We need a play workbench in the shape of a friendly robot, for children from 12 months up. Parents want one toy that keeps small hands busy without a screen. The child should be able to saw, drill, hammer nails, turn bolts with toy tools, sort four shapes, drop a ball down a run and slide a marker through five counting places. It answers with lights and sounds. The shapes and the ball should end up in one place, where a child can fetch them. We plan on 100,000 a year.

It has to fit a nursery shelf space 300 mm wide, 230 mm deep and 250 mm high, with the tools on it whichever way they are turned. Keep it under 1.2 kg with everything aboard, so that a parent can carry it in one hand. It runs at 3 V from AA cells, which a parent can change and a toddler can't reach, and it needs a quiet setting. EN 71 for under-threes applies: no loose piece may go into the 31.7 mm small-parts cylinder, and no ball through the 44.5 mm gauge. Expect rough use: a 90 N pull on anything a child can grip, a 110 N hammer blow on one nail while a hand leans on the other with 55 N, a 110 N lean on the top, and a 50 N push against the robot's forehead. Pushing the drill down has to set off its own sound, with 2 N over 1 mm at the point.

Our maker is a plastics moulder with a hand assembly line. Their tools open straight, with plain side slides at most; no collapsing or unscrewing cores. The line works with screwdrivers, simple jigs and an ultrasonic welder.

**Design reasoning**

**What the toddler does to it**

1. **Loads.** The 90 N pull acts on whatever a child can grip, chiefly the head, saw, drill, nails, slider, bolts and hammer holder. The 110 N blow goes into the nails' mechanism, and the 110 N lean goes through the whole body. The gauges set the loose pieces: the ball is 45 mm, the blocks are 27 mm high and at least 33.6 mm across, and every tool is over 70 mm long.

**Everything falls into one drawer**

2. **Body.** The activities stand on a deck of 222 x 160 mm, 105 mm above the floor. A drawer runs in the tub below it. An open tray in front would be simpler, but at the drawer's 120 mm depth it would bring the body from 160 to 280 mm deep, over the 230 allowed. The drawer pulls right out, so a block that falls behind it can be fetched. A springy leg clicks into its rail when it is shut.

3. **Sorter.** Each well has 0.5 mm of room all round its block. The round block, 37.4 mm, can't enter the 34.6 mm square well. The square block is 41.9 mm over its rounded corners and can't enter the 38.4 mm round one. Chutes carry the blocks past the electronics.

**The head is the ball tower**

4. **Ball run.** A separate tower for a 47 mm bore would need a free patch of deck about 50 mm across, and the activities and the speaker leave none. So the ball sits in the crown and falls through the neck onto two sloping ribs, which turn it forward into the drawer. Its top is at 220 mm.

5. **Ball gate.** Two sprung pins hold the ball. Each starts at 2.9 N (1.94 N/mm x 1.5 mm), so the ball needs 2 x 2.9 x 10/22.4 = 2.6 N to start moving, before friction. Its own weight is about 0.12 N, so it waits for a blow. The pins reach in through slots 5 mm wide, to keep fingers out.

6. **Holding the head on.** The ball tube's flange holds the neck down, with two screws from under the deck. A 50 N push 85 mm above the deck tips the head about an edge some 25 mm behind the screws: 50 x 85 / 25 = 170 N, or 85 N per screw. A 90 N lift gives 45 N each.

**One blow lifts the other nail**

7. **Nails.** A spring under each nail would push it straight back up, and the child would see no result. A rocker with 17 mm arms lifts one nail up to 12 mm as the other goes down, so there is always one to hit. With the far nail at its stop, a 110 N blow can put 220 N on the rocker's two journals. Each has about 10 mm² of section: 110 / 10 = 11 MPa in shear. Two of the frame's screws stand 8 mm either side of the pivot to take this load.

**The drill reaches its key; the saw does not**

8. **Drill.** The head swings 6 degrees on its column. The bit starts 2.5 mm above a clear red key and ends by pressing it about 1 mm, once its own end play is taken up; the contact closes after 0.4 mm. At the bottom the return spring gives 5.7 N at 15.5 mm from the pivot, which is 2.7 N at the bit, 33 mm out. With 2 N for the key, the child pushes with about 4.7 N.

9. **Saw.** The blade's guard is 12 mm above its key, but the crank's knob passes only 7 mm above the deck and would land first. So the saw nods 5 degrees and its tail closes a switch of its own. A finger presses the saw key.

**One sprung pin for eleven jobs**

10. **Clicks and triggers.** The same 4 mm pin holds blocks in the four wells, gates the ball (two), and clicks the two play bolts, two shoulders and hammer clip. Separate catches would need a mould each. Eight notches on a wheel give the clicks, at about 7.5 N mm before friction (1.4 N x 0.62 x 8.7 mm).

11. **Tools.** Wrench and screwdriver fit the same 19 mm hexagon, on bolts at the shoulders. A springy tongue in each socket holds the tool on and lets it pull off.

**Wires out of reach, plugs in the open**

12. **Electronics.** With the main board in the tub, eight plugs would have to be pushed in blind as the body closes. It goes into the upturned deck instead, where they all lie open. An inner cover shuts board and wires off from the drawer. Only the two cell leads cross to the tub, with a loop of slack.

13. **Cells.** Two AA cells lie in the hollow right track. Under the drawer they would mean turning the bench over and spilling it. The door has a tab and a captive M3 screw in a metal insert. Lips hold a reversed cell off its contact. A slide switch gives off, low and high.

**Materials**

14. Shells, tools and blocks are ABS, which is tough and welds well. The saw's guard and the two keys are PC, because they must be clear and take knocks. The hammer clip is PP, since its arms flex at every use. Pins and rocker are acetal, which slides well on ABS. The rubber keys are silicone.

**Making, at 100,000 a year**

- The plastic pieces are injection moulded. Usual walls are 2 mm, deck and tub 2.2 mm, most ribs and small pieces 1.6 mm or less. Most outer faces have at least 1 degree of draft, and ribs 0.55.
- The sprung pins' bearings are split at the seams, and most pieces need a straight pull only. The tub takes slides for its two track bays and the drawer's opening.
- Ball and block halves have a lip on one side and a rebate on the other, so one mould makes both halves.
- Silicone keys are pressed over carbon pills; contacts and wiper are stamped; springs are coiled.
- Bought: cells, speaker, switches, screws, carbon pills, pivot pin, the door's insert and washer, and, ready soldered, the looms and the two cell springs on their contacts.

**Assembly and service**

1. Weld ball, blocks and tools.
2. Build saw, drill and head as units, and screw them to the deck from below.
3. Turn the deck over. Fit nails, keys, speaker, pins, bolts, rocker and frame, then the leaf switches.
4. Lay in slider, power switch and left shoulder; add the main board, plug in the looms and screw on the cover.
5. Feed the cell leads through the tub and close it with six screws.
6. Join the cell leads to the contacts, screw on the tracks, then add drawer, cells and door.

For repair, the tracks come off first and then the six body screws; the slack lets the top lift away.

**Check against the brief**

- Space: missed in depth, with two tools stretched out. 271 mm wide, 220 high, and 181 deep with the tools parked; 209 with the wrench forward and the hammer swung back. With the tools swapped about, it is at most 277 wide and 241 high, against 300 and 250. But with the wrench forward on a play bolt and the hammer straight back on the drill's bolt, it is 236 deep, against 230. The wrench must be 7 mm shorter, which brings this to 229.
- Mass: estimated at 1.04 kg; to be weighed.
- Gauges: met for the blocks, 33.6 mm across against 31.7, and for the tools, over 70 mm long against the cylinder's 57.1 at its deepest. The ball, 45 mm against 44.5, has only 0.5 mm in hand: its shrinkage and weld tolerance have to be worked out, and its moulding needs watching. The rest of EN 71 is to be tested.
- 90 N pulls: to be tested. The crank's knob is the softest place and may give about 2 mm.
- Nail loads: to be tested, on the rocker first.
- 110 N lean: 27.5 N on each of four track screws if it is central; to be tested. Missed at the front and back edges, which overhang the tracks' footprint by 32 and 46 mm: the bench weighs only about 10 N, and tips. The tracks' soles must reach at least 32 mm further forward and 46 mm further back, to stand under those edges. A 90 N pull on a front end, then some 90 mm from the middle of the track's two screws, would put about 90 x 90 / 25 = 320 N on each, so the tracks need screws near their ends too. Their places, the mass, and the load on the screws and the soles' bending under a lean on one corner have to be worked out.
- 50 N on the forehead: 85 N per screw with the bench held; to be tested. Standing free, the bench slides or tips first: even soles 230 mm long would hold it only against 10 x 115 / 190 = 6 N. Should parents be able to fasten it down?
- Drill: the stroke is 1.2 mm as drawn, but the bit's end play leaves about 1 mm, with nothing in hand. The bit must be about 0.2 mm longer to win that play back, which the key's 1.3 mm of travel allows. The 1 mm and the key's 2 N are to be tested.
- 3 V and closed cells: met, with 2 x 1.5 V in series behind a door that takes a screwdriver to open. The switch has a low place; how quiet it is, the lights and the sounds are to be tested.
- Five counting places: met, 27.7 mm apart. They carry shapes, not numerals.
- Shapes and ball in one place: all four wells and the ball run lead to the drawer. The ball has only an estimated 2 mm to spare over the drawer's rear rim, so its run is to be tested.
- Tooling: met for the moulds, with straight pulls and side slides. Missed on the line, which has no soldering iron: the cell contacts need thicker, longer tabs in place of their solder tags, and the cell leads crimped sockets to fit, with the battery box's slots and the tub's lead hole sized to pass them. The looms and the two cell springs are bought ready soldered.
- Still open: the saw can't press its own key. Is the switch at its tail enough for you? The light clicks may let a heavy tool sag: each tool's weight times its reach has to be worked out against the 7.5 N mm, and the pin springs made stiffer if it is more.

The model that follows still has the short tracks, the long wrench and the soldered battery leads. Please don't release it until the tracks are longer, because a leaning child could go over with the bench. The leads hold it up too, since your line can't join them as they are.

design.py (build123d, millimetres) builds the pieces and their assembly, and ends with product, the parts list, where each made piece names the folder of its shop programs. Its other words: bodies: what moves as one, the first standing still; joins: how the copies of a body hold; joints: a tree, each at 0 in the pose drawn; stops: copies that meet at the end of a range; couples: gears, screws, belts and cables; followers: pushed along until they touch; springs: their two ends; cables: drawn only; order: each copy with the way it comes from, and how far; show: about six seconds of the product at work; beside: lies by the product; bends: pressed aside as the other moves; limbs: a latch, tab or flap that bends as part of its piece; carries: the load of its use; yearly: how many are made in a year; spec: the ratings, loads, sizes and flows of such a product. Part 1 of 4:

FILE: design.py
"""Toddler robot activity workbench: an ABS play bench with saw, drill, nails, bolts, sorter, slider, ball run and drawer."""
import math
from functools import cache

from build123d import *


# Mouldings
WALL, SHELL, THIN = 2.0, 2.2, 1.6  # usual wall; deck and tub; ribs and small pieces
DRAFT, LEAST = 1.0, 0.55  # degrees: outside faces; ribs and bores
PLAY = 0.4  # on the diameter of a journal
FLOAT = 0.15  # under a turning flange
LIP, LIP_H, LIP_GAP = 1.0, 1.5, 0.15  # stepped seams
# Thread-forming screws: diameter, pilot, boss, clearance hole, well for the head
LARGE, SMALL = (2.9, 2.35, 5.8, 3.2, 6.4), (2.2, 1.8, 4.6, 2.5, 5.0)
PILOT_IN = 0.7  # a boss is cored this far into its wall, against sink marks
RIDGE_W, RIDGE_H, RIDGE_SLOPE, RIDGE_PITCH, WELD_LIP = 0.6, 0.3, 40, 5, 1.2  # the energy director of an ultrasonic weld, and the lip that bears it

# Body
BODY_W, BODY_D, BODY_R, BODY_Y, BODY_EDGE, BODY_DRAFT = 222, 160, 20, 9, 5, 2
DECK, SEAM, BELT, KEEL = 105, 87, 71, 10  # heights over the floor
UNDER, LEDGE = DECK - SHELL, BELT + SHELL
SIDE, FRONT = BODY_W / 2, BODY_Y - BODY_D / 2
HULL_W, HULL_D, HULL_R, HULL_Y, HULL_DRAFT = 201, 135, 24, 6, 7
BODY_SCREWS, BODY_SEAT = [(k * x, y) for k in (-1, 1) for x, y in ((99, -58), (104, 11.5), (50, 79.5))], 78
TREAD_MARKS = [(k * (47 + 11 * (n % 2)), 30 + 8.5 * n) for k in (-1, 1) for n in range(6)]
RAMP_X, RAMP = 9, ((61, 59), (77.5, 86.2))  # two ribs turn the ball into the drawer

# Tracks and cells
TRACK_IN, TRACK_OUT, SOLE = 73.5, 115, 1
TRACK = [(-39, 18, 17), (43, 28, 27), (22, 45, 23.5)]  # y, z and radius of its three bends
TRACK_PANEL = TRACK_OUT - 1.2
TRACK_GEARS = [(6, 29, 15, 10), (31, 33, 12, 9), (-36, 20, 8, 8)]  # y, z, radius, teeth
TRACK_STUDS, DOOR_STUDS, DOOR_SLOT = [(-22, 29), (-21, 14)], [(-9, 41), (18, 15), (41, 17), (43, 43)], (1.4, 6.5, 0.6, -11.5, 17.5)
TRACK_SCREWS, TRACK_SEAT = [gear[:2] for gear in TRACK_GEARS[:2]], TRACK_IN + 9
DOOR = [(-15, 9, 4), (48, 9, 4), (48, 48.5, 4), (-5, 48.5, 4), (-15, 43.5, 4)]
DOOR_SCREW, DOOR_SINK, DOOR_IN = (53, 29), 2.4, TRACK_PANEL - THIN
CELL_D, CELL_L, CELL_PITCH, CELLS = 14.3, 50.3, 15.4, (103.7, 17, 29)  # IEC LR6 (AA)
BOX_L, BOX_FLOOR = 57, CELLS[0] - 7.5
STRIP, CONTACT_W, CONTACT_H, TAG_AT, TAG_W = 0.2, 11, 15.6, 4.4, 2.2
DOOR_WASHER, INSERT_D, INSERT_L = 0.5, 4, 4  # the door screw's retaining washer and its M3 heat-set insert
CONTACT_TOP = 1.5  # of the ridge that meets a cell's pip; the lips of the slots stand higher, and hold off a reversed cell
LEAD_HOLE = (96, 22)

# Drawer
DRAWER_W, DRAWER_FRONT, DRAWER_BACK, DRAWER_DRAFT = 134, -59.5, 60.5, 6
DRAWER_LOW, DRAWER_RAIL, DRAWER_RIM, DRAWER_TOP = 14, 52, 54.5, 61.3
RAIL_OUT, CREST_HALF, HANDLE_W, HANDLE_OUT, FLUTE_PITCH = 2, 46, 68, 12.5, 42
DRAWER_TRAVEL, DRAWER_GAP = DRAWER_BACK - DRAWER_FRONT, 0.3  # it pulls right out, so that what falls behind it can be fetched
BALL_NOTCH = 20  # half of the gap in its rear crest, which lets the ball in
CATCH_Y, CATCH_T, CATCH_IN, CATCH_LOW = -37, 2, 1.3, DRAWER_RAIL + 0.3  # a springy leg of the frame clicks into its left rail
LEG_X, LEGS = 70, (-48, -26)  # the frame's legs stand in two runners of the cover, which keep the open drawer's rim down
RUNNER, RUNNER_LOW = (9.2, 32), DRAWER_RIM + 0.5

# Sprung pin, measured from its tip; it serves sorter, ball gate and all clicks
PIN_Z, PIN_D, PIN_TRAVEL = 99.5, 4, 2.6
PIN_COLLAR, PIN_SPRING, PIN_SEAT, PIN_END, PIN_RIB = 7, 8.2, 15.2, 18.2, 1.5
PIN_LEAD = (0.8, 1.3)  # a slope on each of its two ribs squeezes the spring as the pin is pressed in
LEAF_BLOCK, LEAF_REACH, LEAF_X, LEAF_T, LEAF_TAG, TAG_X = (3.2, 5, 4.5), 15, 0.22, 0.15, 3, 0.7  # leaf switch behind the pin's tail
LEAF_AT, LEAF_EAR, LEAF_SEAT = PIN_END + 0.8, 4, (1.5, 3.1)  # it closes after 0.85 of the pin's stroke; its screw, and the faces of its ear
WHEEL_D, WHEEL_VALLEY, WHEEL_HUB, WHEEL_PIN, CLICKS = 19, 7.9, 12.4, 2.55, 8
VALLEY_R, CREST_R = 2.2, 0.8  # the flanks between them lift the pin at 32 degrees at most

# Sorter: centre of each well; its pin's place from that centre, and direction
BLOCK_H, BLOCK_EDGE, BLOCK_ROOM, WELL_END = 27, 2.5, 0.5, 95
BLOCKS = {"round": [(0, 0, 18.7)],
          "square": [(x * 10, y * 10, 6.8) for x, y in ((1, -1), (1, 1), (-1, 1), (-1, -1))],
          "triangle": [(16, -13.5, 4), (0, 14.5, 4), (-16, -13.5, 4)],
          "heart": [(0, -10, 8.2), (5, -1, 12.2), (8.5, 7, 11.2), (0, 20.5, -4.3), (-8.5, 7, 11.2), (-5, -1, 12.2)]}
WELLS = {"square": (-45, -40), "round": (-1.5, -40), "heart": (-45, 2), "triangle": (-1.5, 2)}
WELL_PINS = {"square": (-13.5, 13.5, 135), "round": (-12.9, 10.8, 140), "heart": (-13.1, 15.1, 120), "triangle": (-6.5, 7.3, 140)}  # a block pushes its pin back 1.4 to 2.4
FRAME_LOW = WELL_END - WALL
FRAME_SCREWS = [(-72, -57.3), (-40, 30), (86, -24)]

# The cover between the works and the drawer, with a chute under each well and one for the ball
COVER_LOW, COVER_TOP, COVER_GAP = 71.5, LEDGE + 0.2, 0.3
CHUTE_WALL, CHUTE_ROOM, BALL_CHUTE, BALL_ROLL, BLOCK_ROLL = 1.3, 0.2, 48.6, 20, 2.5
COVER_POSTS, COVER_BOSS, SUMP_LOW = [(-74, 6), (-23, -55), (48, -54)], (-52, 62), 67.3  # on the frame; on the deck; under the nails' keys

# Nails and play bolts
PLATE, PLATE_TOP = (65, 68, 12, 53, -21.5), DECK + 2.5
PEG_X, PEG_HALF, NAIL_Y, BOLT_Y, BOLT_PIN_WAY = 53, 16, -5, -37, -30
PLATE_SCREWS = [(PEG_X, NAIL_Y + y) for y in (-22, -8, 8)]  # two stand close by the rocker's pivot
PEGS = (PEG_X - PEG_HALF, PEG_X + PEG_HALF)
NAIL_HEAD, NAIL_D, NAIL_L, NAIL_TRAVEL, NAIL_SLEEVE = 25, 15, 21.5, 12, 19
ROCKER_Z, ROCKER_ARM, ROCKER_PIN, ROCKER_T, ROCKER_FORK = 88, 17, 4, 4, 3.4
KEY_H, KEY_GAP, KEY_PRELOAD, NAIL_PRESS = 5, 0.55, 0.15, 1  # rubber key: height, stroke to contact, and how far a cap at rest and a nail press it
PILL_D, PILL_T, PILL_OUT = 3, 0.6, 0.3  # its carbon pill
KEY_PEG, KEY_TAIL = 1.6, (1, 6.2)  # its pegs, and the tails by which they are drawn through the board
ROCKER_END = math.degrees(math.asin(NAIL_TRAVEL / 2 / ROCKER_ARM))
ROCKER_POSE = math.degrees(math.asin((NAIL_TRAVEL / 2 - NAIL_PRESS) / ROCKER_ARM))

# Hexagon bolts; the tools' sockets fit them
HEX, HEX_H, FLANGE_D = 19, 11.5, 24
STEM_D, STEM_FLATS, STEM_KEY, SHORT_NECK, LONG_NECK, CLIP_NECK = 9, 6.4, 11, 3, 12, 20
CLIP_ROOT, CLIP_ARM = (11, 9), 2.4  # the clip's hollow journal and its length; its springy arms
SHOULDER_Y, SHOULDER_OUT, SHOULDER_RING = -26, 120, 26.6
SHOULDER_SCREWS = [(SHOULDER_Y + k * 18.5, 81) for k in (-1, 1)]
SHOULDER_PIN_X = SIDE + FLOAT - SHORT_NECK - WHEEL_PIN
TONGUE_W, TONGUE_LOW = 53, 69
HUB_D, HUB_HALF, SOCKET_DEPTH = 30, 8.6, 10.2
GRIP_W, GRIP_T, GRIP_ROOT, GRIP_TIP = 5.2, 1.05, 7.1, -0.6  # a springy tongue in each socket presses the hexagon against the far side
GRIP_NOSE, GRIP_RAMP, GRIP_IN, HEX_PLAY = 2, 3.2, 0.43, 0.25  # its nose is drawn as moulded, 0.2 into the hexagon; it holds with 1.5 N
WRENCH_L, WRENCH_POSE, DRIVER_POSE = 53, 30, 37
HAMMER_X, HAMMER_HUB, HAMMER_L, HANDLE_D = -81.5, 128.5, 56.5, 16.5

# Keys, speaker, slider, power switch, boards
SAW_KEY, DRILL_KEY, KEY_TOP, KEY_TRAVEL = (-88, -37), (90.5, 20), 110.2, 1.3
KEY_RIM = UNDER - 1.5
BOARD_T, KEY_BOARD, KEY_BOARD_Z, KEY_HOLES, KEY_PEGS = 1.6, (14, 40), 97.5, 16, 3.9
MAIN_BOARD, MAIN_Z, MAIN_SCREWS = (68, 60, 3, 60.5, 16), 76, [(53, 16), (31.5, 41), (79, 41)]
SPEAKER, SPEAKER_D, SPEAKER_Z, SPEAKER_EAR = (-85, 62), 36, 99, 16.3
PANEL_Z, PANEL_W, PANEL_H, PANEL_SLOT, STEP, PLACES = 85.7, 140, 19, 2, 27.7, 5
PANEL_Y, PANEL_BACK, SLIDER_HALF = FRONT + 0.6, -3.4, 19
PANEL_HOLD = 2 * STEP + SLIDER_HALF + 0.12
PANEL_NECK, PANEL_HEAD, PANEL_RIB, PANEL_TAB = 10, (5, 16), 2.2, -2  # each end is a T that hooks behind ribs of deck and tub
WING_UP, WING_DOWN, WING_FACE, GROOVE_LOW = 14, 12.8, PANEL_BACK - 0.15, LEDGE - 0.6  # the slider's wings run behind the deck's wall and in a groove of the tub
BOARD_RIBS, SLIDER_FEET = (-23, 37), [(k * 15.5, y) for k in (-1, 1) for y in (-7.6, 6.3)]  # they take a push on the slider past its wiper
# JST PH side-entry sockets round the main board's edge: x, y, poles, way of the mouth; wire holes of the other boards, about their middles
MAIN_LEFT, MAIN_RIGHT, MAIN_FRONT, MAIN_REAR = [MAIN_BOARD[3 + n] + k * MAIN_BOARD[n] / 2 for n in (0, 1) for k in (-1, 1)]
SOCKETS = {"power": (88.3, MAIN_REAR, 3, 90), "speaker": (MAIN_LEFT, 27.5, 2, 180), "slider": (85, MAIN_FRONT, 6, 270), "saw": (42.7, MAIN_REAR, 5, 90),
           "drill key": (69.7, MAIN_REAR, 3, 90), "head": (57.2, MAIN_REAR, 4, 90), "sorter": (MAIN_LEFT, 12, 8, 180), "bolts": (MAIN_RIGHT, 3.5, 4, 0)}
SOCKET_PITCH, PLUG_OUT, PLUG_TAIL, PLUG_Z, LEAD_D, LEAD_BEND = 2, 0.2, 4.8, MAIN_Z + 2.8, 0.9, 3
BACK_WAY, FORK_GAP, FORKS = 25, 3.6, (-11, 11)  # the wires cross between the wells and the ball's chute, over the frame
KEY_LEADS, STRIP_LEADS, LIGHT_LEADS = [(5.3, 7.5 + 2.5 * k) for k in range(3)], [(19 + 2.2 * k, -7.5) for k in range(6)], [(18, 4), (18, 1)]
STRIP_BOARD, STRIP_Y, STRIP_Z, WIPER_PITCH = (155, 19.4, 1.2), -62.3, 83.1, 4.2
WIPER_PEGS, WIPER_Y, STAKE = [(-15.5, k * 3.3) for k in (-1, 1)], -65.3, (1.9, 3.2, 0.6)  # peg, head and its height
POWER_Y, POWER_STEP, POWER_BODY, POWER_X = 30, 3, (16, 7, 7), 106.6
POWER_BACK = POWER_X - POWER_BODY[2] - 0.1
POWER_WEB, POWER_WEB_Y, POWER_WEB_LOW = 1.2, POWER_Y - 6.5, SEAM - 5.5  # it ties the post behind the switch to the tub's wall
POWER_MARKS, POWER_MARK_Z = [(-7.5, 2), (0, 2.6), (7.5, 3.4)], 94  # off, low, high: place and size
LIGHT_BOARD, LIGHT_Z, LIGHT_W, LIGHT_PEGS = (40, 16, 1.0), 191, 25.15, [(k * 16, 186.5) for k in (-1, 1)]

# Head; depths are taken from its seam
HEAD_Y, HEAD_Z, HEAD_W, HEAD_H, HEAD_R = 58, 166.5, 117, 79, 26.5
FACE, FACE_FLOOR, BACK, CREST_W, CROWN = 31.5, 29.7, 31, 65, 209.8
NECK_W, NECK_D, NECK_R = 74, 56, 21
HEAD_SCREWS, HEAD_SEAT = [(k * x, z) for k in (-1, 1) for x, z in ((37, 196.5), (30.5, 146))], 7
EYE_X, EYE_Z, EYE_TEETH, EYE_MODULE, EYE_T, EYE_HUB, EYE_FACE = 21.2, 165, 24, 1.75, 5, 7, 36
EYE_SLEEVE = 24
LENS, LENS_BACK = (53, 13.6, 6.2, 0, 198.5), 27.5
EAR_D, EAR_IN, EAR_OUT = 45, 50.6, 63.5
BALL_D, BALL_Z, BALL_WAY, GATE_Z = 45, 197.5, 47, 187.5
GATE_X = math.sqrt((BALL_D / 2 + PIN_D / 2) ** 2 - (BALL_Z - GATE_Z) ** 2) - PIN_D / 2
GATE_SLOT, GATE_TILT = 5, 15  # the ball tube's slots for the gate's pins, and the slant at which these go in
TUBE_TOP, TUBE_FOOT, TUBE_SCREWS, NECK_LEADS = 206, 107.3, [(k * 30.5, HEAD_Y) for k in (-1, 1)], (30, 50.5)
CLIP_SWING = [-271, 45.5]  # the empty clip turns all round; this is as far as the hammer in it goes before it meets the saw
CLIP_PIN_X = -(EAR_OUT + FLOAT - CLIP_NECK - WHEEL_PIN)

# Saw; its arm is drawn about the blade's centre
SAW_X, SAW_CENTRE, SAW_PIVOT, SAW_SWING = SAW_KEY[0], (-25, 149), (14, 123), 5  # pressed right down, its crank still turns clear of deck, key and wrench
SAW_HALF, LINK_HALF, GUARD_D, GUARD_HALF, BLADE_D, CRANK_R, CRANK_POSE = 12, 7, 53, 7.2, 45, 29, 8
HOOD_D, DRUM_D, SAW_HUB, MOUTH_TOP = 63, 52, 37, 9
SAW_FOOT, SAW_FOOT_TOP = (28, 50, 2.5, 0, 13), 114
SAW_SCREWS, LINK_SCREW, GUARD_PEG = [(0, -5), (-7.7, 31), (7.7, 31)], (34.5, -11), (0, 13)
TAIL, SAW_SPRING_Z, SAW_SPRING_END, GUARD_SPIGOT = 2.5, 108.5, 35.75, 16.4
TAIL_END, TAIL_GAP, SAW_HEEL = 98, 1.5, (6, 12.5)  # the tail closes a switch under the deck from 3.5 degrees on; a heel and a toe stop the arm on the pedestal's roof
SAW_WEB, TAB_PEG, TAB_PEG_D = 1.2, (-27, 19.3), 2.4  # ribs and a peg keep the halves from twisting under the crank
CRANK_RIB, CRANK_RIB_PITCH, CRANK_RIB_RUN = 1.1, 3.6, (-12, 22)  # three ribs in the hollow crank take a pull on its knob to the boss

# Drill; arm and column are drawn about the pivot
DRILL_X, DRILL_PIVOT, DRILL_SWING = DRILL_KEY[0], (53, 168), 6
BARREL_D, BARREL_HALF, COLUMN_HALF, COLUMN_TOP = 32, 14.5, 9.6, -12
BIT_AT, BIT_D, BIT_TIP, CHUCK_END = DRILL_KEY[1] - DRILL_PIVOT[0], 13, -55.3, -36.5
DRILL_POSTS, POST_TOP, DRILL_SCREWS = (49.5, 61.5), 136, [(-35, -4), (-28, -16)]
DRILL_SPRING_AT, DRILL_SPRING_L = -15.5, 16
DRILL_WASHER, DRILL_FLOAT = 12, 0.3  # its hexagon turns freely, kept in by a washer-head screw
DRILL_VENTS = [(y, -50.5) for y in (1, 9)]

CUT, KEEP = Mode.SUBTRACT, Mode.INTERSECT


# ---------------------------------------------------------------- sketches
def polar(r, angle, at=(0, 0)):
    return at[0] + r * math.cos(math.radians(angle)), at[1] + r * math.sin(math.radians(angle))


def turned(point, angle):
    return polar(math.hypot(*point), math.degrees(math.atan2(point[1], point[0])) + angle)


def discs(d, *spots):
    with BuildSketch() as sketch:
        with Locations(*(spots or [(0, 0)])):
            Circle(d / 2)
    return sketch.sketch


def rounded(w, h, r=0, x=0, y=0, grow=0, angle=0):
    with BuildSketch() as sketch:
        with Locations((x, y)):
            if r and r + grow > 0:
                RectangleRounded(w + 2 * grow, h + 2 * grow, r + grow, rotation=angle)
            else:
                Rectangle(w + 2 * grow, h + 2 * grow, rotation=angle)
    return sketch.sketch


def span(x0, x1, y0, y1, r=0):
    return rounded(abs(x1 - x0), abs(y1 - y0), r, (x0 + x1) / 2, (y0 + y1) / 2)


def belt(circles, grow=0):
    """The outline that runs anticlockwise round circles (x, y, r); a negative r is a hollow bend."""
    circles = [(x, y, r + grow if r else 0) for x, y, r in circles]
    if len(circles) == 1:
        return discs(2 * circles[0][2], circles[0][:2])
    runs = []
    for (x, y, r), (u, v, s) in zip(circles, circles[1:] + circles[:1]):
        normal = math.degrees(math.atan2(v - y, u - x) - math.acos((r - s) / math.hypot(u - x, v - y)))
        runs.append((polar(r, normal, (x, y)), polar(s, normal, (u, v)), normal))
    with BuildSketch() as sketch:
        with BuildLine():
            for (x, y, r), before, after in zip(circles, runs[-1:] + runs, runs):
                if r:
                    sweep_angle = (after[2] - before[2]) % math.copysign(360, r)
                    ThreePointArc(before[1], polar(r, before[2] + sweep_angle / 2, (x, y)), after[0])
                Line(after[0], after[1])
        make_face()
    return sketch.sketch


def outline(corners, grow=0):
    """A polygon through corners (x, y) or (x, y, radius), grown all round."""
    points = [Vector(c[0], c[1]) for c in corners]
    if sum(a.cross(b).Z for a, b in zip(points, points[1:] + points[:1])) < 0:
        return outline(corners[::-1], grow)
    circles = []
    for corner, before, at, after in zip(corners, points[-1:] + points, points, points[1:] + points[:1]):
        a, b = (at - before).normalized(), (after - at).normalized()
        way = math.copysign(1, a.cross(b).Z)
        r = way * max(corner[2] + way * grow, 0) if corner[2:] else 0
        centre = at + Vector(-a.Y - b.Y, a.X + b.X) * ((r - grow) / (1 + a.dot(b)))
        circles.append((centre.X, centre.Y, r))
    return belt(circles)


def hexagon(flats, r=1):
    return outline([(*polar(flats / math.sqrt(3), 60 * k), r) for k in range(6)])


def two_flats(grow=0):
    """The keyed end of a stem."""
    return discs(STEM_D - 0.2 + 2 * grow) & rounded(2 * STEM_D, STEM_FLATS + 2 * grow)


def cog(x, y, r, teeth):
    tooth = r * 1.25 / teeth
    return belt([(*polar(r - tooth if k % 2 else r - 0.9 * tooth, 180 * k / teeth, (x, y)), -0.8 * tooth if k % 2 else tooth)
                 for k in range(2 * teeth)])


# ---------------------------------------------------------------- features
def drafted(sketch, z0, z1, angle=DRAFT, edge=0, on=Plane.XY):
    """The sketch at z0, extruded to z1 and narrowing by the draft angle; edge rounds the far end."""
    way, solids = math.copysign(1, z1 - z0), []
    for face in sketch.faces():
        with BuildPart() as body:
            extrude(Plane.XY.offset(z0) * face, abs(z1 - z0), dir=(0, 0, way))
            if angle:
                draft(body.faces().filter_by(Plane.XY, reverse=True), Plane((0, 0, z0), z_dir=(0, 0, way)), angle)
            if edge:
                fillet(body.edges().group_by(Axis.Z)[-1 if way > 0 else 0], edge)
        solids.append(on * body.solid())
    return solids


def pad(sketch, z0, z1, angle=DRAFT, edge=0, on=Plane.XY, mode=Mode.ADD):
    add(drafted(sketch, z0, z1, angle, edge, on), mode=mode)


def pocket(sketch, mouth, floor, angle=LEAST, edge=0, on=Plane.XY):
    pad(sketch, mouth, floor, angle, edge, on, CUT)


def rib(sketch, tip, root, on=Plane.XY, mode=Mode.ADD):
    """A rib or post that has the sketch's size at its tip, and thickens toward its root."""
    pad(sketch, tip, root, -LEAST, 0, on, mode)


def prism(sketch, z0, z1, on=Plane.XY, mode=Mode.ADD):
    extrude(on.offset(z0) * sketch, abs(z1 - z0), dir=on.z_dir * math.copysign(1, z1 - z0), mode=mode)


def lathe(corners, on=Plane.XY, grow=0, mode=Mode.ADD, arc=360):
    """A profile (radius, height, corner radius) revolved about the plane's normal."""
    half = outline(corners, grow)
    if grow:
        half = outline([(-5, *c[1:2]) if c[0] == 0 else c for c in corners], grow) & span(0, 200, -300, 300)
    revolve(on * (Plane.XZ * half), Axis(on.origin, on.z_dir), arc, mode=mode)


def pilots(spots, mouth, floor, screw=LARGE, on=Plane.XY):
    pocket(discs(screw[1], *spots), mouth, floor, on=on)


def bosses(spots, tip, root, screw=LARGE, on=Plane.XY):
    """Screw bosses, cored down into the wall that they stand on."""
    way = math.copysign(1, root - tip)
    rib(discs(screw[2], *spots), tip, root + 0.3 * way, on)
    pilots(spots, tip, root + PILOT_IN * way, screw, on)


def wells(spots, seat, mouth, screw=LARGE, floor=3):
    """Wells for screw heads, with the clearance holes in their floors."""
    rib(discs(screw[4], *spots), seat, mouth, mode=CUT)
    pocket(discs(screw[3], *spots), seat, seat + math.copysign(floor, seat - mouth))


def weld_ridge(plan, z, way, within=None):
    """An energy director along an outline."""
    ring = plan(RIDGE_W / 2) - plan(-RIDGE_W / 2)
    pad(ring & within if within else ring, z, z + way * RIDGE_H, RIDGE_SLOPE)


def pin_ribs(pins, axis, root, mode=Mode.ADD):
    """For each sprung pin (x, y, direction), two ribs with half bearings; the piece opposite has the other halves."""
    tip = axis + math.copysign(0.05, root - axis)
    with BuildPart() as ribs:
        rib(span(PIN_COLLAR - PIN_RIB, PIN_COLLAR - 0.03, -3.2, 3.2) + span(PIN_SEAT + 0.03, PIN_SEAT + PIN_RIB, -3.2, 3.2), tip, root)
        if abs(root - axis) > 6:  # a web keeps tall ribs from spreading under the spring
            rib(span(PIN_COLLAR - 0.5, PIN_SEAT + 0.5, -0.7, 0.7), axis + math.copysign(3.3, root - axis), root)
        (slope, high), way = PIN_LEAD, math.copysign(1, root - axis)
        mouth = [(PIN_COLLAR - slope, tip), (PIN_COLLAR, tip + way * high), (PIN_SEAT, tip + way * high), (PIN_SEAT + slope, tip)]
        prism(outline(mouth), -4, 4, upright(), CUT)
        with Locations(Plane.YZ.shift_origin((0, 0, axis))):
            Cylinder((PIN_D + PLAY) / 2, 2 * PIN_SPRING, mode=CUT)
            Cylinder(1.2, 2 * PIN_END, mode=CUT)
    add([Pos(x, y) * Rot(Z=way) * s for x, y, way in pins for s in ribs.solids()], mode=mode)


def leaf_nests(leaves, grow=0):
    return Sketch([rounded(*LEAF_BLOCK[:2], 0, x, y, grow, way).face() for x, y, way in leaves])


def leaf_screws(leaves):
    return [polar(LEAF_EAR, way, (x, y)) for x, y, way in leaves]


def across(x=0, y=0, z=0, way=1):
    """A plane whose sketches are drawn in Y and Z."""
    return Plane((x, y, z), (0, way, 0), (way, 0, 0))


def upright(y=0, x=0, z=0):
    """A plane whose sketches are drawn in X and Z; it faces the front."""
    return Plane((x, y, z), (1, 0, 0), (0, -1, 0))


def lengthwise(x=0, y=0):
    """A plane whose normal is the sketch's Y."""
    return Plane((x, y, 0), (1, 0, 0), (0, 1, 0))


SORTER_PINS = [(WELLS[name][0] + x, WELLS[name][1] + y, way) for name, (x, y, way) in WELL_PINS.items()]
BOLT_PINS = [(*polar(WHEEL_VALLEY, BOLT_PIN_WAY, (x, BOLT_Y)), BOLT_PIN_WAY) for x in PEGS]
SHOULDER_PINS = [(k * SHOULDER_PIN_X, SHOULDER_Y + WHEEL_VALLEY, 90) for k in (-1, 1)]
HEAD_PINS = [(CLIP_PIN_X, EYE_Z - WHEEL_VALLEY, -90), (GATE_X, GATE_Z, 0), (-GATE_X, GATE_Z, 180)]
DECK_LEAVES = [(*polar(LEAF_AT, way, (x, y)), way) for x, y, way in SORTER_PINS + BOLT_PINS]
DECK_LEAVES.append((SAW_X, SAW_PIVOT[0] + TAIL + TAIL_GAP, 90))
GATE_LEAF = (GATE_X + LEAF_AT, GATE_Z, 0)
KEY_SCREWS = [(x, y + k * KEY_HOLES) for x, y in (SAW_KEY, DRILL_KEY) for k in (-1, 1)]
SPEAKER_SCREWS = [(SPEAKER[0] + k * SPEAKER_EAR, SPEAKER[1] + k * SPEAKER_EAR) for k in (-1, 1)]
NAILS, BOLTS = [(x, NAIL_Y) for x in PEGS], [(x, BOLT_Y) for x in PEGS]


# ---------------------------------------------------------------- body
def body_plan(grow=0):
    return rounded(BODY_W, BODY_D, BODY_R, 0, BODY_Y, grow)


def hull_plan(grow=0):
    return rounded(HULL_W, HULL_D, HULL_R, 0, HULL_Y, grow)


def pair(x0, x1, y0, y1):
    """A rectangle and its mirror image on the left."""
    return span(x0, x1, y0, y1) + span(-x0, -x1, y0, y1)


def well_plan(grow=0, names=WELLS):
    return Sketch([(Pos(*WELLS[name]) * belt(BLOCKS[name], BLOCK_ROOM + grow)).face() for name in names])


def key_plan(square, grow=0):
    return rounded(21, 22, 2.5, grow=grow) if square else discs(20 + 2 * grow)


def seam_openings():
    """The notches that deck and tub share: number panel, left shoulder and power switch."""
    prism(rounded(PANEL_W + 0.8, PANEL_H + 2 * PANEL_SLOT, 9.4, 0, PANEL_Z), -SHELL - 2, 1, upright(FRONT), CUT)
    prism(discs(STEM_D + PLAY, (SHOULDER_Y, SEAM)), -1, SHELL + 0.5, across(-SIDE), CUT)
    prism(rounded(15 + 2 * POWER_STEP, 7.4, 3.6, POWER_Y, SEAM), -SHELL - 0.5, 1, across(SIDE), CUT)


def hub_bearing(root):
    """Half of the inner bearing of the left shoulder."""
    x = -SIDE + 9.8
    rib(rounded(PIN_RIB, 18, 0, x, SHOULDER_Y), SEAM + math.copysign(0.05, root - SEAM), root)
    prism(discs(WHEEL_HUB + PLAY, (SHOULDER_Y, SEAM)), -2, 2, across(x), CUT)


def tongue_holes(reach=1):
    return drafted(discs(STEM_D + 0.6, (SHOULDER_Y, SEAM)) + discs(LARGE[3], *SHOULDER_SCREWS), -SHELL - 0.6, reach, 0, on=across(SIDE))


def power_marks(reach=1):
    return drafted(Sketch([discs(d, (POWER_Y + y, POWER_MARK_Z)).face() for y, d in POWER_MARKS]), -0.65, reach, -DRAFT, on=across(SIDE))


@cache
def make_deck():
    tongue = span(SIDE - SHELL, SIDE, SHOULDER_Y - TONGUE_W / 2, SHOULDER_Y + TONGUE_W / 2)
    keys = [Pos(*SAW_KEY) * key_plan(True, grow) + Pos(*DRILL_KEY) * key_plan(False, grow) for grow in (PLAY / 2, 2.4)]
    saw_screws, posts = [(SAW_X + x, y) for x, y in SAW_SCREWS], [(DRILL_X, y) for y in DRILL_POSTS]
    with BuildPart() as deck:
        pad(body_plan(), SEAM, DECK, BODY_DRAFT, BODY_EDGE)
        pocket(body_plan(-SHELL), SEAM, UNDER, BODY_DRAFT, BODY_EDGE - SHELL)
        pocket(body_plan(LIP + LIP_GAP - SHELL) - tongue, SEAM, SEAM + LIP_H + 0.2, BODY_DRAFT)
        with BuildPart():  # the tongue that carries the right shoulder
            pad(tongue, SEAM, TONGUE_LOW - 1, LEAST)
            prism(rounded(TONGUE_W + 1, 80, 11, SHOULDER_Y, TONGUE_LOW + 40), -4, 1, across(SIDE), KEEP)
        add(tongue_holes() + power_marks(), mode=CUT)
        seam_openings()
        # Top: key bezels, tread marks, seats for saw and drill
        pad(keys[1], DECK - 0.1, DECK + 1.5, 10, 0.7)
        pad(Sketch([rounded(6.5, 2.6, 1.2, x, y, angle=math.copysign(15, -x)).face() for x, y in TREAD_MARKS]), DECK, DECK + 0.6, 30)
        pad(Sketch([rounded(1.4, 22, 0, SAW_X + k * 11.1, 13).face() for k in (-1, 1)]), DECK, DECK + 1.2)
        rib(discs(LARGE[4] + 3, *posts), POST_TOP, DECK)
        # Underside
        pad(well_plan(THIN), UNDER, WELL_END, LEAST)
        pad(discs(14, *BOLTS) + discs(7, *saw_screws), UNDER, DECK - SHORT_NECK + 0.4)
        pad(discs(SPEAKER_D + 3.4, SPEAKER), UNDER, SPEAKER_Z)
        pocket(discs(SPEAKER_D + 0.4, SPEAKER), SPEAKER_Z, UNDER - 1)
        pocket(discs(SPEAKER_D - 3, SPEAKER), UNDER - 1, UNDER)
        pin_ribs(SORTER_PINS + BOLT_PINS, PIN_Z, UNDER + 0.3)
        pin_ribs(SHOULDER_PINS, SEAM, UNDER + 0.3)
        hub_bearing(UNDER + 0.3)
        rib(Sketch([rounded(3.4, THIN, 0, PEG_X, NAIL_Y + k * ROCKER_FORK).face() for k in (-1, 1)]), ROCKER_Z + ROCKER_PIN / 2 + 0.3, UNDER)
        for k in (-1, 1):  # the power switch's nest
            rib(rounded(4.4, 1.5, 0, POWER_BACK + 3.8, POWER_Y + k * 5.6), SEAM + POWER_BODY[1] / 2 + 0.1, UNDER)
            end = POWER_Y + k * (POWER_BODY[0] / 2 + 0.1)
            rib(span(POWER_BACK + (1.7 if k < 0 else -1.3), POWER_BACK + 6, end, end + k * 1.5), SEAM - 2, UNDER)
        rib(span(POWER_BACK - 1.3, POWER_BACK, end - 3.3, end + 0.5), SEAM - 2, UNDER)
        hook = (PANEL_HOLD + 0.15, PANEL_HOLD + PANEL_RIB)  # the number panel's nests
        rib(pair(*hook, FRONT + 1.6, WIPER_Y + 0.7), PANEL_Z + PANEL_NECK / 2 + 0.1, UNDER)
        rib(pair(*hook, PANEL_Y - PANEL_BACK + 0.2, WIPER_Y + 0.7), PANEL_Z - PANEL_NECK / 2 + 0.5, UNDER)
        rib(Sketch([rounded(3, 1.3, 0, x, BACK_WAY + k * (FORK_GAP + 1.3) / 2).face() for x in FORKS for k in (-1, 1)]), PIN_Z - 3, UNDER)
        rib(Sketch([rounded(5, 1.3, 0, k * (LEG_X + 1), y).face() for k in (-1, 1) for y in LEGS]), WELL_END + 0.1, UNDER)  # they back the frame's legs
        rib(Pos(*DRILL_KEY) * Sketch([rounded(1.2, 2.4, 0, k * 4.4, -11.8).face() for k in (-1, 1)]), KEY_RIM - KEY_TRAVEL - 0.4, UNDER)  # they keep the round key from turning
        bosses(BODY_SCREWS, BODY_SEAT, UNDER - 0.3)
        bosses(MAIN_SCREWS + [COVER_BOSS], MAIN_Z + 2, UNDER - 0.3)
        for spots, tip in ((MAIN_SCREWS, MAIN_Z), ([COVER_BOSS], MAIN_Z - BOARD_T)):
            pad(discs(LARGE[2], *spots) - discs(LARGE[3], *spots), MAIN_Z + 2, tip, 0)
        bosses(FRAME_SCREWS, WELL_END, UNDER + 0.3)
        bosses(KEY_SCREWS, KEY_BOARD_Z, UNDER, SMALL)
        bosses(SPEAKER_SCREWS, SPEAKER_Z, UNDER + 0.6, SMALL)
        # Openings
        rib(well_plan(), WELL_END, DECK, mode=CUT)
        pad(well_plan(0.7), DECK, DECK - 0.7, 45, mode=CUT)
        for x, y, way in SORTER_PINS:
            notch = belt([(0, PIN_Z, (PIN_D + PLAY) / 2), (0, WELL_END - 2, 2.6)])
            prism(notch, 1, PIN_COLLAR - PIN_RIB - 0.1, Plane((x, y, 0), polar(1, way + 90), polar(1, way)), CUT)
        rib(keys[0], DECK + 1.5, UNDER, mode=CUT)
        prism(discs(BALL_WAY + 2.2, (0, HEAD_Y)) + discs(NAIL_SLEEVE + 0.3, *NAILS) + discs(STEM_D + PLAY, *BOLTS)
              + discs(LARGE[2] + 0.6, *PLATE_SCREWS) + discs(LARGE[3], *TUBE_SCREWS, *saw_screws), UNDER - 0.5, DECK, mode=CUT)
        # The head's plug goes through the ball's hole, and its wires slip sideways into this notch; the saw's tail
        tail = span(SAW_X - 4.1, SAW_X + 4.1, SAW_PIVOT[0] - TAIL - 0.5, SAW_PIVOT[0] + TAIL + 2.5)
        prism(belt([(*NECK_LEADS, 2.5), (20, NECK_LEADS[1] + 2.5, 1.8)]) + tail, UNDER, DECK, mode=CUT)
        wells(posts, POST_TOP - WALL, UNDER)
        with BuildSketch() as grille:
            for radius, count in ((4.5, 3), (8.7, 5), (12.9, 7)):
                slot = Edge.make_circle(radius, start_angle=0, end_angle=360 / count - math.degrees(3.8 / radius))
                with Locations(SPEAKER), PolarLocations(0, count):
                    SlotArc(slot, 1.7)
        prism(grille.sketch, UNDER, DECK, mode=CUT)
    return deck.part


def track_bay(side, grow=0, reach=SIDE):
    """The recess that a track fills in the tub's side."""
    return drafted(belt(TRACK, 0.2 + grow), side * (TRACK_IN - 1.5 * grow), side * reach, -LEAST, on=across())


def drawer_way(reach=5):
    """The drawer's opening."""
    half, low = DRAWER_W / 2, DRAWER_W / 2 - (DRAWER_RAIL - DRAWER_LOW) * math.tan(math.radians(DRAWER_DRAFT))
    right = [(low, DRAWER_LOW, 2.5), (half - 0.1, DRAWER_RAIL - 1), (half + RAIL_OUT, DRAWER_RAIL), (half + RAIL_OUT, DRAWER_RIM, 1),
             (CREST_HALF + 7, DRAWER_RIM, 3), (CREST_HALF, DRAWER_TOP, 3)]
    return drafted(outline(right + [(-c[0], *c[1:]) for c in right[::-1]], DRAWER_GAP), -9.5, reach, -LEAST, on=upright(DRAWER_FRONT))


@cache
def make_tub():
    floor, groove = KEEL + SHELL, PANEL_Y - WING_FACE - 0.25
    with BuildPart() as tub:
        pad(body_plan(), SEAM, BELT, BODY_DRAFT, BODY_EDGE)
        pad(hull_plan(), BELT, KEEL, HULL_DRAFT, 3.5)
        pad(body_plan(LIP - SHELL), SEAM, SEAM + LIP_H, BODY_DRAFT)
        add(track_bay(1) + track_bay(-1), mode=CUT)
        with BuildPart(mode=CUT):  # the room, less all that stands in it
            pad(hull_plan(0.3 - SHELL), LEDGE, floor, HULL_DRAFT, 1.3)
            for side in (-1, 1):
                with BuildPart(mode=CUT):
                    add(track_bay(side, SHELL))
                    pad(span(side * (TRACK_IN - 2.6), side * 130, -90, 100), 0, SEAM - 10, LEAST, mode=KEEP)
            pad(body_plan(-SHELL), SEAM, LEDGE, BODY_DRAFT, BODY_EDGE - SHELL)
            prism(body_plan(-SHELL), SEAM, SEAM + LIP_H)
            with BuildPart(mode=CUT):
                rib(pair(RAMP_X - 0.6, RAMP_X + 0.6, RAMP[0][0], BODY_D), RAMP[1][1], KEEL)
                prism(outline([RAMP[0], RAMP[1], (RAMP[1][0], SEAM), (RAMP[0][0] - 2, SEAM), (RAMP[0][0] - 2, RAMP[0][1])]), -20, 20, across(), CUT)
            pad(pair(44, 45.8, -60, 56), KEEL, DRAWER_LOW - 0.05, mode=CUT)
            rib(pair(DRAWER_W / 2 - 2.9, DRAWER_W / 2 - 1.3, -42, 50), DRAWER_LOW + 5, KEEL, mode=CUT)
            rib(discs(LARGE[4] + 3.2, *BODY_SCREWS), BODY_SEAT, BELT, mode=CUT)
            # A lip for the slider's lower wing; ribs under the number panel's ends and the power switch
            pad(span(-PANEL_HOLD - 1, PANEL_HOLD + 1, FRONT, groove + 0.1), BELT, PANEL_Z - PANEL_H / 2 - PANEL_SLOT - 0.05, 0, mode=CUT)
            rib(pair(PANEL_HOLD, PANEL_HOLD + PANEL_RIB, FRONT, WIPER_Y + 0.7), PANEL_Z - PANEL_NECK / 2 - 0.1, BELT, mode=CUT)
            rib(rounded(5, THIN, 0, POWER_X - 3.5, POWER_Y), SEAM - POWER_BODY[1] / 2, BELT, mode=CUT)
            rib(span(POWER_BACK - 1.2, POWER_BACK - 0.1, POWER_Y - 8, POWER_Y - 5), SEAM - 0.5, LEDGE - 0.3, mode=CUT)
            for reach, top in ((POWER_X - 1, SEAM - POWER_BODY[1] / 2), (SIDE, POWER_WEB_LOW)):  # the post's web steps down under the cap's flange
                rib(span(POWER_BACK - 0.5, reach, POWER_WEB_Y - POWER_WEB / 2, POWER_WEB_Y + POWER_WEB / 2), top, LEDGE - 0.3, mode=CUT)
        rib(span(0.05 - PANEL_HOLD, PANEL_HOLD - 0.05, groove, WIPER_Y + 0.4), GROOVE_LOW, LEDGE + 1.5, mode=CUT)
        pin_ribs(SHOULDER_PINS[:1], SEAM, LEDGE - 0.3)
        hub_bearing(LEDGE - 0.3)
        wells(BODY_SCREWS, BODY_SEAT - WALL, BELT - 1)
        for side in (-1, 1):
            bosses(TRACK_SCREWS, side * TRACK_SEAT, side * TRACK_IN, on=across())
        add(drawer_way(), mode=CUT)
        seam_openings()
        for x, low in ((SIDE - SHELL - 0.3, BELT), (SIDE - BODY_EDGE - 1, LEDGE)):  # the gap for the deck's tongue
            rib(span(x, SIDE + 1, SHOULDER_Y - TONGUE_W / 2 - 0.2, SHOULDER_Y + TONGUE_W / 2 + 0.2), low, SEAM + LIP_H, mode=CUT)
        pin_ribs(SHOULDER_PINS[1:], SEAM, LEDGE - 0.3)
        pocket(discs(3.6, LEAD_HOLE), LEDGE, 60)
    return tub.part


def gear_relief(gears, z, way=1):
    pad(Sketch([cog(*gear).face() for gear in gears]), z, z + 0.9 * way, 0)
    pocket(Sketch([discs(1.1 * r, (x, y)).face() for x, y, r, _ in gears]), z + 0.9 * way, z + 0.1 * way, 0)


def studs(spots, z, way=1):
    pad(discs(2.6, *spots), z, z + 0.7 * way, 15)


def door_plan(grow=0):
    return outline(DOOR, grow) + belt([(*DOOR_SCREW, 5.5), (DOOR_SCREW[0] - 8, DOOR_SCREW[1], 5.5)], grow)


def track_shell(side):
    """A track as a plain shell, drawn in Y and Z of the product, with Z along X."""
    root, out = side * TRACK_IN, side * TRACK_OUT
    with BuildPart() as shell:
        pad(belt(TRACK), root, out, LEAST, 3.5)
        with BuildPart():  # the sole
            pad(belt(TRACK, SOLE), root, out - side * 7, LEAST, 0.7)
            pad(span(-70, 80, -5, 8), root, out, LEAST, mode=KEEP)
        pocket(belt(TRACK, -7), out, side * TRACK_PANEL, 20)
        pocket(belt(TRACK, -WALL), root, side * (TRACK_PANEL - 1.8), LEAST, 1.2)
        gear_relief(TRACK_GEARS[2:], side * TRACK_PANEL, side)
        studs(TRACK_STUDS + [TRACK_GEARS[2][:2]], side * TRACK_PANEL, side)
    return shell.part


@cache
def make_left_track():
    with BuildPart() as track:
        add(track_shell(-1))
        gear_relief(TRACK_GEARS[:2], -TRACK_PANEL, -1)
        studs(DOOR_STUDS, -TRACK_PANEL, -1)
        rib(discs(LARGE[4] + 3, *TRACK_SCREWS), -TRACK_SEAT, -TRACK_PANEL + 1)
        with BuildPart():  # webs lead the bench's load from the screws down to the sole
            rib(Sketch([span(y - 0.55, y + 0.55, 0, z).face() for y, z in TRACK_SCREWS]), -TRACK_SEAT - WALL, -TRACK_PANEL + 1)
            pad(belt(TRACK, -1), -TRACK_IN, -TRACK_OUT, LEAST, mode=KEEP)
        wells(TRACK_SCREWS, -TRACK_SEAT - WALL, -TRACK_OUT)
    return track.part


@cache
def make_right_track():
    _, y, z = CELLS
    box, seat = lambda grow: rounded(BOX_L, 2 * CELL_PITCH, 0.8, y, z, grow), DOOR_IN - DOOR_SINK - DOOR_WASHER
    with BuildPart() as track:
        add(track_shell(1))
        # Battery box for two AA cells, with slots for the contacts
        pad(door_plan(1.2), DOOR_IN + 0.5, DOOR_IN - THIN, 0)
        rib(box(THIN), BOX_FLOOR - THIN, DOOR_IN - THIN)
        rib(discs(LARGE[4] + 3, *TRACK_SCREWS), TRACK_SEAT, BOX_FLOOR - THIN)
        pad(discs(11.8, DOOR_SCREW), DOOR_IN - THIN, seat - THIN)
        pad(discs(2 * INSERT_D + 0.2, DOOR_SCREW), seat - THIN, seat - INSERT_L - 1.5)
        pocket(door_plan(0.25), TRACK_OUT, DOOR_IN, 0)
        with BuildPart(mode=CUT):
            rib(box(0), BOX_FLOOR, DOOR_IN)
            for end in (-1, 1):
                wall, lip = y + end * (BOX_L / 2 + 1), y + end * (BOX_L / 2 - 1.1)
                for k in (-1, 1):
                    edge = z + k * (CELL_PITCH / 2 + CONTACT_W / 2 + 0.3)
                    rib(span(wall, lip - end * 1.2, edge, edge + k * 4) + span(lip, lip - end * 1.2, edge - k * 1.6, edge), DOOR_IN, BOX_FLOOR, mode=CUT)
            wall, lip, half = y - BOX_L / 2 - 1, y - BOX_L / 2 + 1.1, (CELL_PITCH - CONTACT_W) / 2 - 0.3
            rib(span(wall, lip, z - half, z + half) + span(lip, lip + 1.2, z - half - 1.6, z + half + 1.6), DOOR_IN - 2, BOX_FLOOR, mode=CUT)
            pad(rounded(12, 1.8, 0, y + 1, z), BOX_FLOOR, BOX_FLOOR + 3, mode=CUT)
        slots = [rounded(1.2, TAG_W + 0.4, 0, y + end * (BOX_L / 2 - 0.3), z + k * CELL_PITCH / 2 + end * TAG_AT).face() for k in (-1, 1) for end in (-1, 1)]
        prism(Sketch(slots), BOX_FLOOR - THIN, BOX_FLOOR, mode=CUT)
        wells(TRACK_SCREWS, TRACK_SEAT + WALL, BOX_FLOOR)
        pocket(discs(9.4, DOOR_SCREW), DOOR_IN, seat, 3)
        prism(discs(INSERT_D, DOOR_SCREW), seat - INSERT_L - 1.5, seat, mode=CUT)  # M3 x 4 heat-set insert
        prism(span(DOOR[0][0] - 2.6, DOOR[0][0] + 4.4, z - 3.3, z + 3.3), DOOR_IN - THIN - 0.2, DOOR_IN + 0.2, mode=CUT)
        prism(belt([(*LEAD_HOLE, 1.8), (TRACK_IN - 2, LEAD_HOLE[1], 2.2)]), 55, 75, Plane((0, 0, 0), (0, 0, 1), (0, 1, 0)), CUT)
    return track.part


@cache
def make_battery_door():
    with BuildPart() as door:
        pad(door_plan(), DOOR_IN, TRACK_PANEL)
        gear_relief(TRACK_GEARS[:2], TRACK_PANEL)
        studs(DOOR_STUDS, TRACK_PANEL)
        pocket(rounded(*DOOR_SLOT), TRACK_PANEL, TRACK_PANEL - 0.6, 5)
        pad(span(DOOR[0][0] - 2, DOOR[0][0] + 1.6, CELLS[2] - 3, CELLS[2] + 3), DOOR_IN + 0.1, DOOR_IN - 1.2)
        pad(discs(8.8, DOOR_SCREW), DOOR_IN, DOOR_IN - DOOR_SINK, 8)
        pocket(discs(6.2, DOOR_SCREW), TRACK_PANEL, TRACK_PANEL - DOOR_SINK, 2)
        prism(discs(3.3, DOOR_SCREW), DOOR_IN - DOOR_SINK, TRACK_PANEL, mode=CUT)
    return door.part


def catch_plan(grow=0):
    """The section of the drawer's catch, and of the recess that it sits in; its flanks rise at 35 degrees."""
    face = CATCH_IN - DRAWER_W / 2 - RAIL_OUT
    side = [(face, 4), (face - CATCH_IN, 5.85), (face - CATCH_T, 5.85)]
    return outline([(x, CATCH_Y + y) for x, y in side] + [(x, CATCH_Y - y) for x, y in side[::-1]], grow)

@cache
def make_drawer():
    depth, middle = DRAWER_BACK - DRAWER_FRONT, (DRAWER_BACK + DRAWER_FRONT) / 2
    plan = lambda grow=0: rounded(DRAWER_W, depth, 0, 0, middle, grow)
    crest = [(90, DRAWER_RIM), (CREST_HALF + 7, DRAWER_RIM, 3), (CREST_HALF, DRAWER_TOP, 3)]
    handle = lambda grow=0: rounded(HANDLE_W, 2 * HANDLE_OUT, 7, 0, DRAWER_FRONT, grow)
    slope = math.tan(math.radians(DRAWER_DRAFT))
    with BuildPart() as drawer:
        pad(plan(), DRAWER_RAIL, DRAWER_LOW, DRAWER_DRAFT)
        fillet(drawer.edges().filter_by(lambda e: e.center().Z < DRAWER_RAIL - 1), 3)
        pad(rounded(DRAWER_W + 2 * RAIL_OUT, depth, 1.5, 0, middle), DRAWER_RAIL, DRAWER_TOP, LEAST)
        prism(outline(crest + [(-c[0], *c[1:]) for c in crest[::-1]] + [(-90, 70), (90, 70)]), -70, 70, upright(), CUT)
        pad(handle(), DRAWER_RAIL, DRAWER_TOP - 0.3, 3, 5)
        pad(handle(), DRAWER_RAIL, DRAWER_RAIL - 3.5, 10)
        with BuildPart(mode=CUT):  # the finger grip, open below
            pad(handle(-2.3), DRAWER_RAIL - 3.5, DRAWER_TOP - 2.3, 2, 3)
            pad(span(-40, 40, DRAWER_FRONT - 0.3, 0), DRAWER_TOP, DRAWER_RAIL - 4, LEAST, mode=CUT)
        with BuildPart(mode=CUT):
            pad(plan(-WALL), DRAWER_RAIL, DRAWER_LOW + 1.8, DRAWER_DRAFT)
            pad(plan(-WALL), DRAWER_RAIL, DRAWER_TOP, -LEAST)
        pocket(span(-BALL_NOTCH, BALL_NOTCH, DRAWER_BACK - 8, DRAWER_BACK + 5), DRAWER_TOP, DRAWER_RIM, 5)
        prism(catch_plan(0.04), DRAWER_RAIL, DRAWER_RIM, mode=CUT)
        for end, y in ((1, DRAWER_FRONT), (-1, DRAWER_BACK)):  # three flutes at each end
            wall = Plane((0, y, DRAWER_RAIL), (1, 0, 0), (0, -1, -end * slope))
            flutes = [belt([(k * FLUTE_PITCH, -12.5 if k else -9.5, 4.5), (k * FLUTE_PITCH, -48, 5)]).face() for k in (-1, 0, 1)]
            pad(Sketch(flutes) & span(-60, 60, -37.8, 0), -1.8 * end, -2.8 * end, 40, on=wall)
            pocket(Sketch(flutes), 0.2 * end, -0.8 * end, 40, on=wall)
    return drawer.part


@cache
def make_frame():
    """Closes the pins' bearings, and carries the leaf switches, the rocker, the slider's board, and the drawer's catch and legs."""
    pins, seat = SORTER_PINS + BOLT_PINS, PIN_Z - LEAF_REACH - LEAF_SEAT[0]
    rim = [(-80, -64.2, 0.6), (95, -64.2, 3), (95, -57, 1), (100, -52.5, 1), (100, -44, 2), (91, -42, 2), (91, -15, 4), (84, 11, 4), (26, 11, 4), (12, 24, 4),
           (-14, 24, 2), (-34, 36, 3), (-62, 42, 3), (-76, 42, 3), (-76, 26, 2), (-95, 26, 3), (-95, 10, 3), (-80, -4, 4)]
    end, behind = STRIP_BOARD[0] / 2 + 0.3, STRIP_Y + STRIP_BOARD[2] + 0.25
    with BuildPart() as frame:
        pad(outline(rim), WELL_END, FRAME_LOW)
        pin_ribs(pins, PIN_Z, WELL_END)
        with BuildPart():  # tongues that close the notches, and carry the sorter's pins close to their tips
            pad(Sketch([rounded(9, 4.5, 0, *polar(3, way, (x, y)), angle=way).face() for x, y, way in SORTER_PINS]), WELL_END, PIN_Z - PIN_D / 2 - 0.15, 3)
            pad(well_plan(THIN - 0.1) - well_plan(0.15), WELL_END, PIN_Z, 0, mode=KEEP)
        bosses(COVER_POSTS, COVER_TOP, FRAME_LOW)
        rib(pair(end - 2.8, end + 1.5, STRIP_Y - 1.55, behind + 1.4) - pair(end - 3, end, STRIP_Y - 0.25, behind), STRIP_Z - 6, FRAME_LOW)
        rib(Sketch([span(x - 0.7, x + 0.7, behind, behind + 4).face() for x in BOARD_RIBS]), STRIP_Z - 6, FRAME_LOW)
        rib(catch_plan(), CATCH_LOW, FRAME_LOW)
        pad(leaf_nests(DECK_LEAVES, 1.6) + discs(SMALL[2], *leaf_screws(DECK_LEAVES)), FRAME_LOW, seat, LEAST)
        for k in (-1, 1):
            for y in LEGS:
                rib(Pos(k * LEG_X, y) * cross(4.8, 1.3, 0.6), RUNNER_LOW + THIN + 0.1, FRAME_LOW)
            rib(rounded(9.2, 2, 0, PEG_X, NAIL_Y + k * ROCKER_FORK), ROCKER_Z - 6, FRAME_LOW)
            cheeks = [span(PEG_X + j * 3.3, PEG_X + j * 4.5, NAIL_Y + k * ROCKER_FORK, NAIL_Y + k * 13).face() for j in (-1, 1)]
            rib(Sketch(cheeks), ROCKER_Z - 2, FRAME_LOW)
        prism(well_plan(0.05) + discs(WHEEL_HUB + PLAY, *BOLTS) + discs(NAIL_SLEEVE + 2, *NAILS) + rounded(2 * PEG_HALF, 4.6, 0, PEG_X, NAIL_Y)
              + discs(LARGE[3], *FRAME_SCREWS, *PLATE_SCREWS), FRAME_LOW, WELL_END, mode=CUT)
        prism(belt([(PEG_X, ROCKER_Z, (ROCKER_PIN + 0.3) / 2), (PEG_X, WELL_END + 1, 2.4)]), -5, 5, upright(NAIL_Y), CUT)
        rib(leaf_nests(DECK_LEAVES, 0.15), seat, WELL_END, mode=CUT)
        pilots(leaf_screws(DECK_LEAVES), seat, FRAME_LOW - 1, SMALL)
    return frame.part


# ---------------------------------------------------------------- nails, bolts and clicks
@cache
def make_bolt_plate():
    with BuildPart() as plate:
        pad(rounded(*PLATE), DECK, PLATE_TOP, 5, 1.2)
        pad(discs(NAIL_SLEEVE, *NAILS), DECK, PLATE_TOP + NAIL_TRAVEL - NAIL_L, LEAST)
        bosses(PLATE_SCREWS, WELL_END, DECK)
        pocket(discs(NAIL_D + 0.5, *NAILS), PLATE_TOP, PLATE_TOP + NAIL_TRAVEL - NAIL_L)
        prism(discs(NAIL_HEAD + 0.8, *BOLTS), DECK, PLATE_TOP, mode=CUT)
    return plate.part


@cache
def make_nail():
    with BuildPart() as nail:
        pad(discs(NAIL_HEAD), 0, 2.5, 3, 0.8)
        pad(discs(NAIL_HEAD - 2), 2.4, 11.5, 12, 8.5)
        pocket(discs(NAIL_HEAD - 5), 0, 9.7, 8, 7)
        with BuildPart():
            pad(discs(NAIL_D), 0, -NAIL_L, 0.7)
            pad(discs(NAIL_D), 0, 8.8, -DRAFT)
            pocket(discs(NAIL_D - 3), -NAIL_L, 8.8, 0.7)
        bosses([(0, 0)], 0.5, 9.5)
    return nail.part


@cache
def make_nail_foot():
    """Keeps the nail in, and bears on the rocker."""
    with BuildPart() as foot:
        pad(discs(NAIL_SLEEVE - 0.4), 0, -WALL, 2, 0.5)
        pad(discs(NAIL_D - 3.3), 0, NAIL_L + 0.5, 2)
        wells([(0, 0)], NAIL_L - 1.3, -WALL)
    return foot.part


@cache
def make_rocker():
    """Lifts one nail as the other is struck."""
    ends = [(k * ROCKER_ARM, 0) for k in (-1, 1)]
    web = [(1.5, 2.4), (6.8, -2, 3), (ROCKER_ARM, 1.3), (ROCKER_ARM + 0.4, -1.3), (15.2, -2.5, 1), (13.4, -6.8, 2), (4, -10.4, 4)]
    core = [(4.2, -4.4), (11.4, -3, 0.6), (10.8, -5.6, 0.6), (3.6, -8.2, 2)]
    both_arms = lambda arm: outline(arm + [(-c[0], *c[1:]) for c in arm[::-1]])
    with BuildPart() as rocker:
        for side in (-1, 1):
            pad(both_arms(web), 0, side * ROCKER_T / 2)
            pocket(both_arms(core), side * ROCKER_T / 2, side * 0.9)
            pad(discs(ROCKER_PIN + 2.4), 0, side * (ROCKER_T / 2 + 0.1))
            pad(discs(ROCKER_PIN), 0, side * 4.7, LEAST, 0.4)
            pad(discs(ROCKER_PIN, *ends), 0, side * 6.5, LEAST, 0.4)
            pocket(discs(1.8), side * 4.7, side * 0.6)
    return rocker.part


def cross(length, width, r):
    arm = [(length / 2, -width / 2, 0.45 * width), (length / 2, width / 2, 0.45 * width), (width / 2, width / 2, r)]
    return outline([(*turned(c[:2], 90 * k), c[2]) for k in range(4) for c in arm])


def stem(neck):
    """A journal with a keyed end and a pilot for its screw, down from z = 0."""
    pad(discs(STEM_D), 0, -neck, LEAST)
    pad(two_flats(), -neck, -neck - STEM_KEY, LEAST)
    pilots([(0, 0)], -neck - STEM_KEY, min(0.8, 11 - neck))


def hexagon_bolt(neck, flange_d=FLANGE_D, flange_h=1.5):
    with BuildPart() as bolt:
        pad(discs(flange_d), 0, flange_h, DRAFT, 0.6)
        pad(hexagon(HEX), flange_h, HEX_H, LEAST, 0.6)
        pocket(cross(15, 4.4, 1.5), HEX_H, 2.6, 2)
        pocket(discs(2.7, *[polar(6.7, 45 + 90 * k) for k in range(4)]), 0, HEX_H - WALL)  # coring
        if flange_h > 3:
            pocket(discs(flange_d - 3) - discs(HEX - 0.6), 0, flange_h - THIN)
        stem(neck)
    return bolt.part


@cache
def make_play_bolt():
    return hexagon_bolt(SHORT_NECK, NAIL_HEAD, 5.3)


@cache
def make_short_bolt():
    return hexagon_bolt(SHORT_NECK)


@cache
def make_long_bolt():
    return hexagon_bolt(LONG_NECK)


@cache
def make_click_wheel():
    with BuildPart() as wheel:
        bends = ((WHEEL_VALLEY + VALLEY_R, -VALLEY_R), (WHEEL_D / 2 - CREST_R, CREST_R))
        pad(belt([(*polar(bends[k % 2][0], 180 * k / CLICKS), bends[k % 2][1]) for k in range(2 * CLICKS)]), 0, -3.8, LEAST)
        pad(discs(WHEEL_HUB), -3.8, -STEM_KEY - THIN, LEAST, 0.5)
        pocket(two_flats(0.1), 0, -STEM_KEY)
        prism(discs(LARGE[3]), -STEM_KEY - THIN, -STEM_KEY, mode=CUT)
    return wheel.part


@cache
def make_pin():
    with BuildPart() as pin:
        pad(discs(PIN_D), PIN_COLLAR, 0, LEAST, PIN_D / 2 - 0.1)
        pad(discs(5.6), PIN_COLLAR, PIN_SPRING, 0)
        pad(discs(3.2), PIN_SPRING, PIN_SEAT - PIN_TRAVEL)
        pad(discs(2.1), PIN_SEAT - PIN_TRAVEL, PIN_END, LEAST, 0.4)
    return pin.part
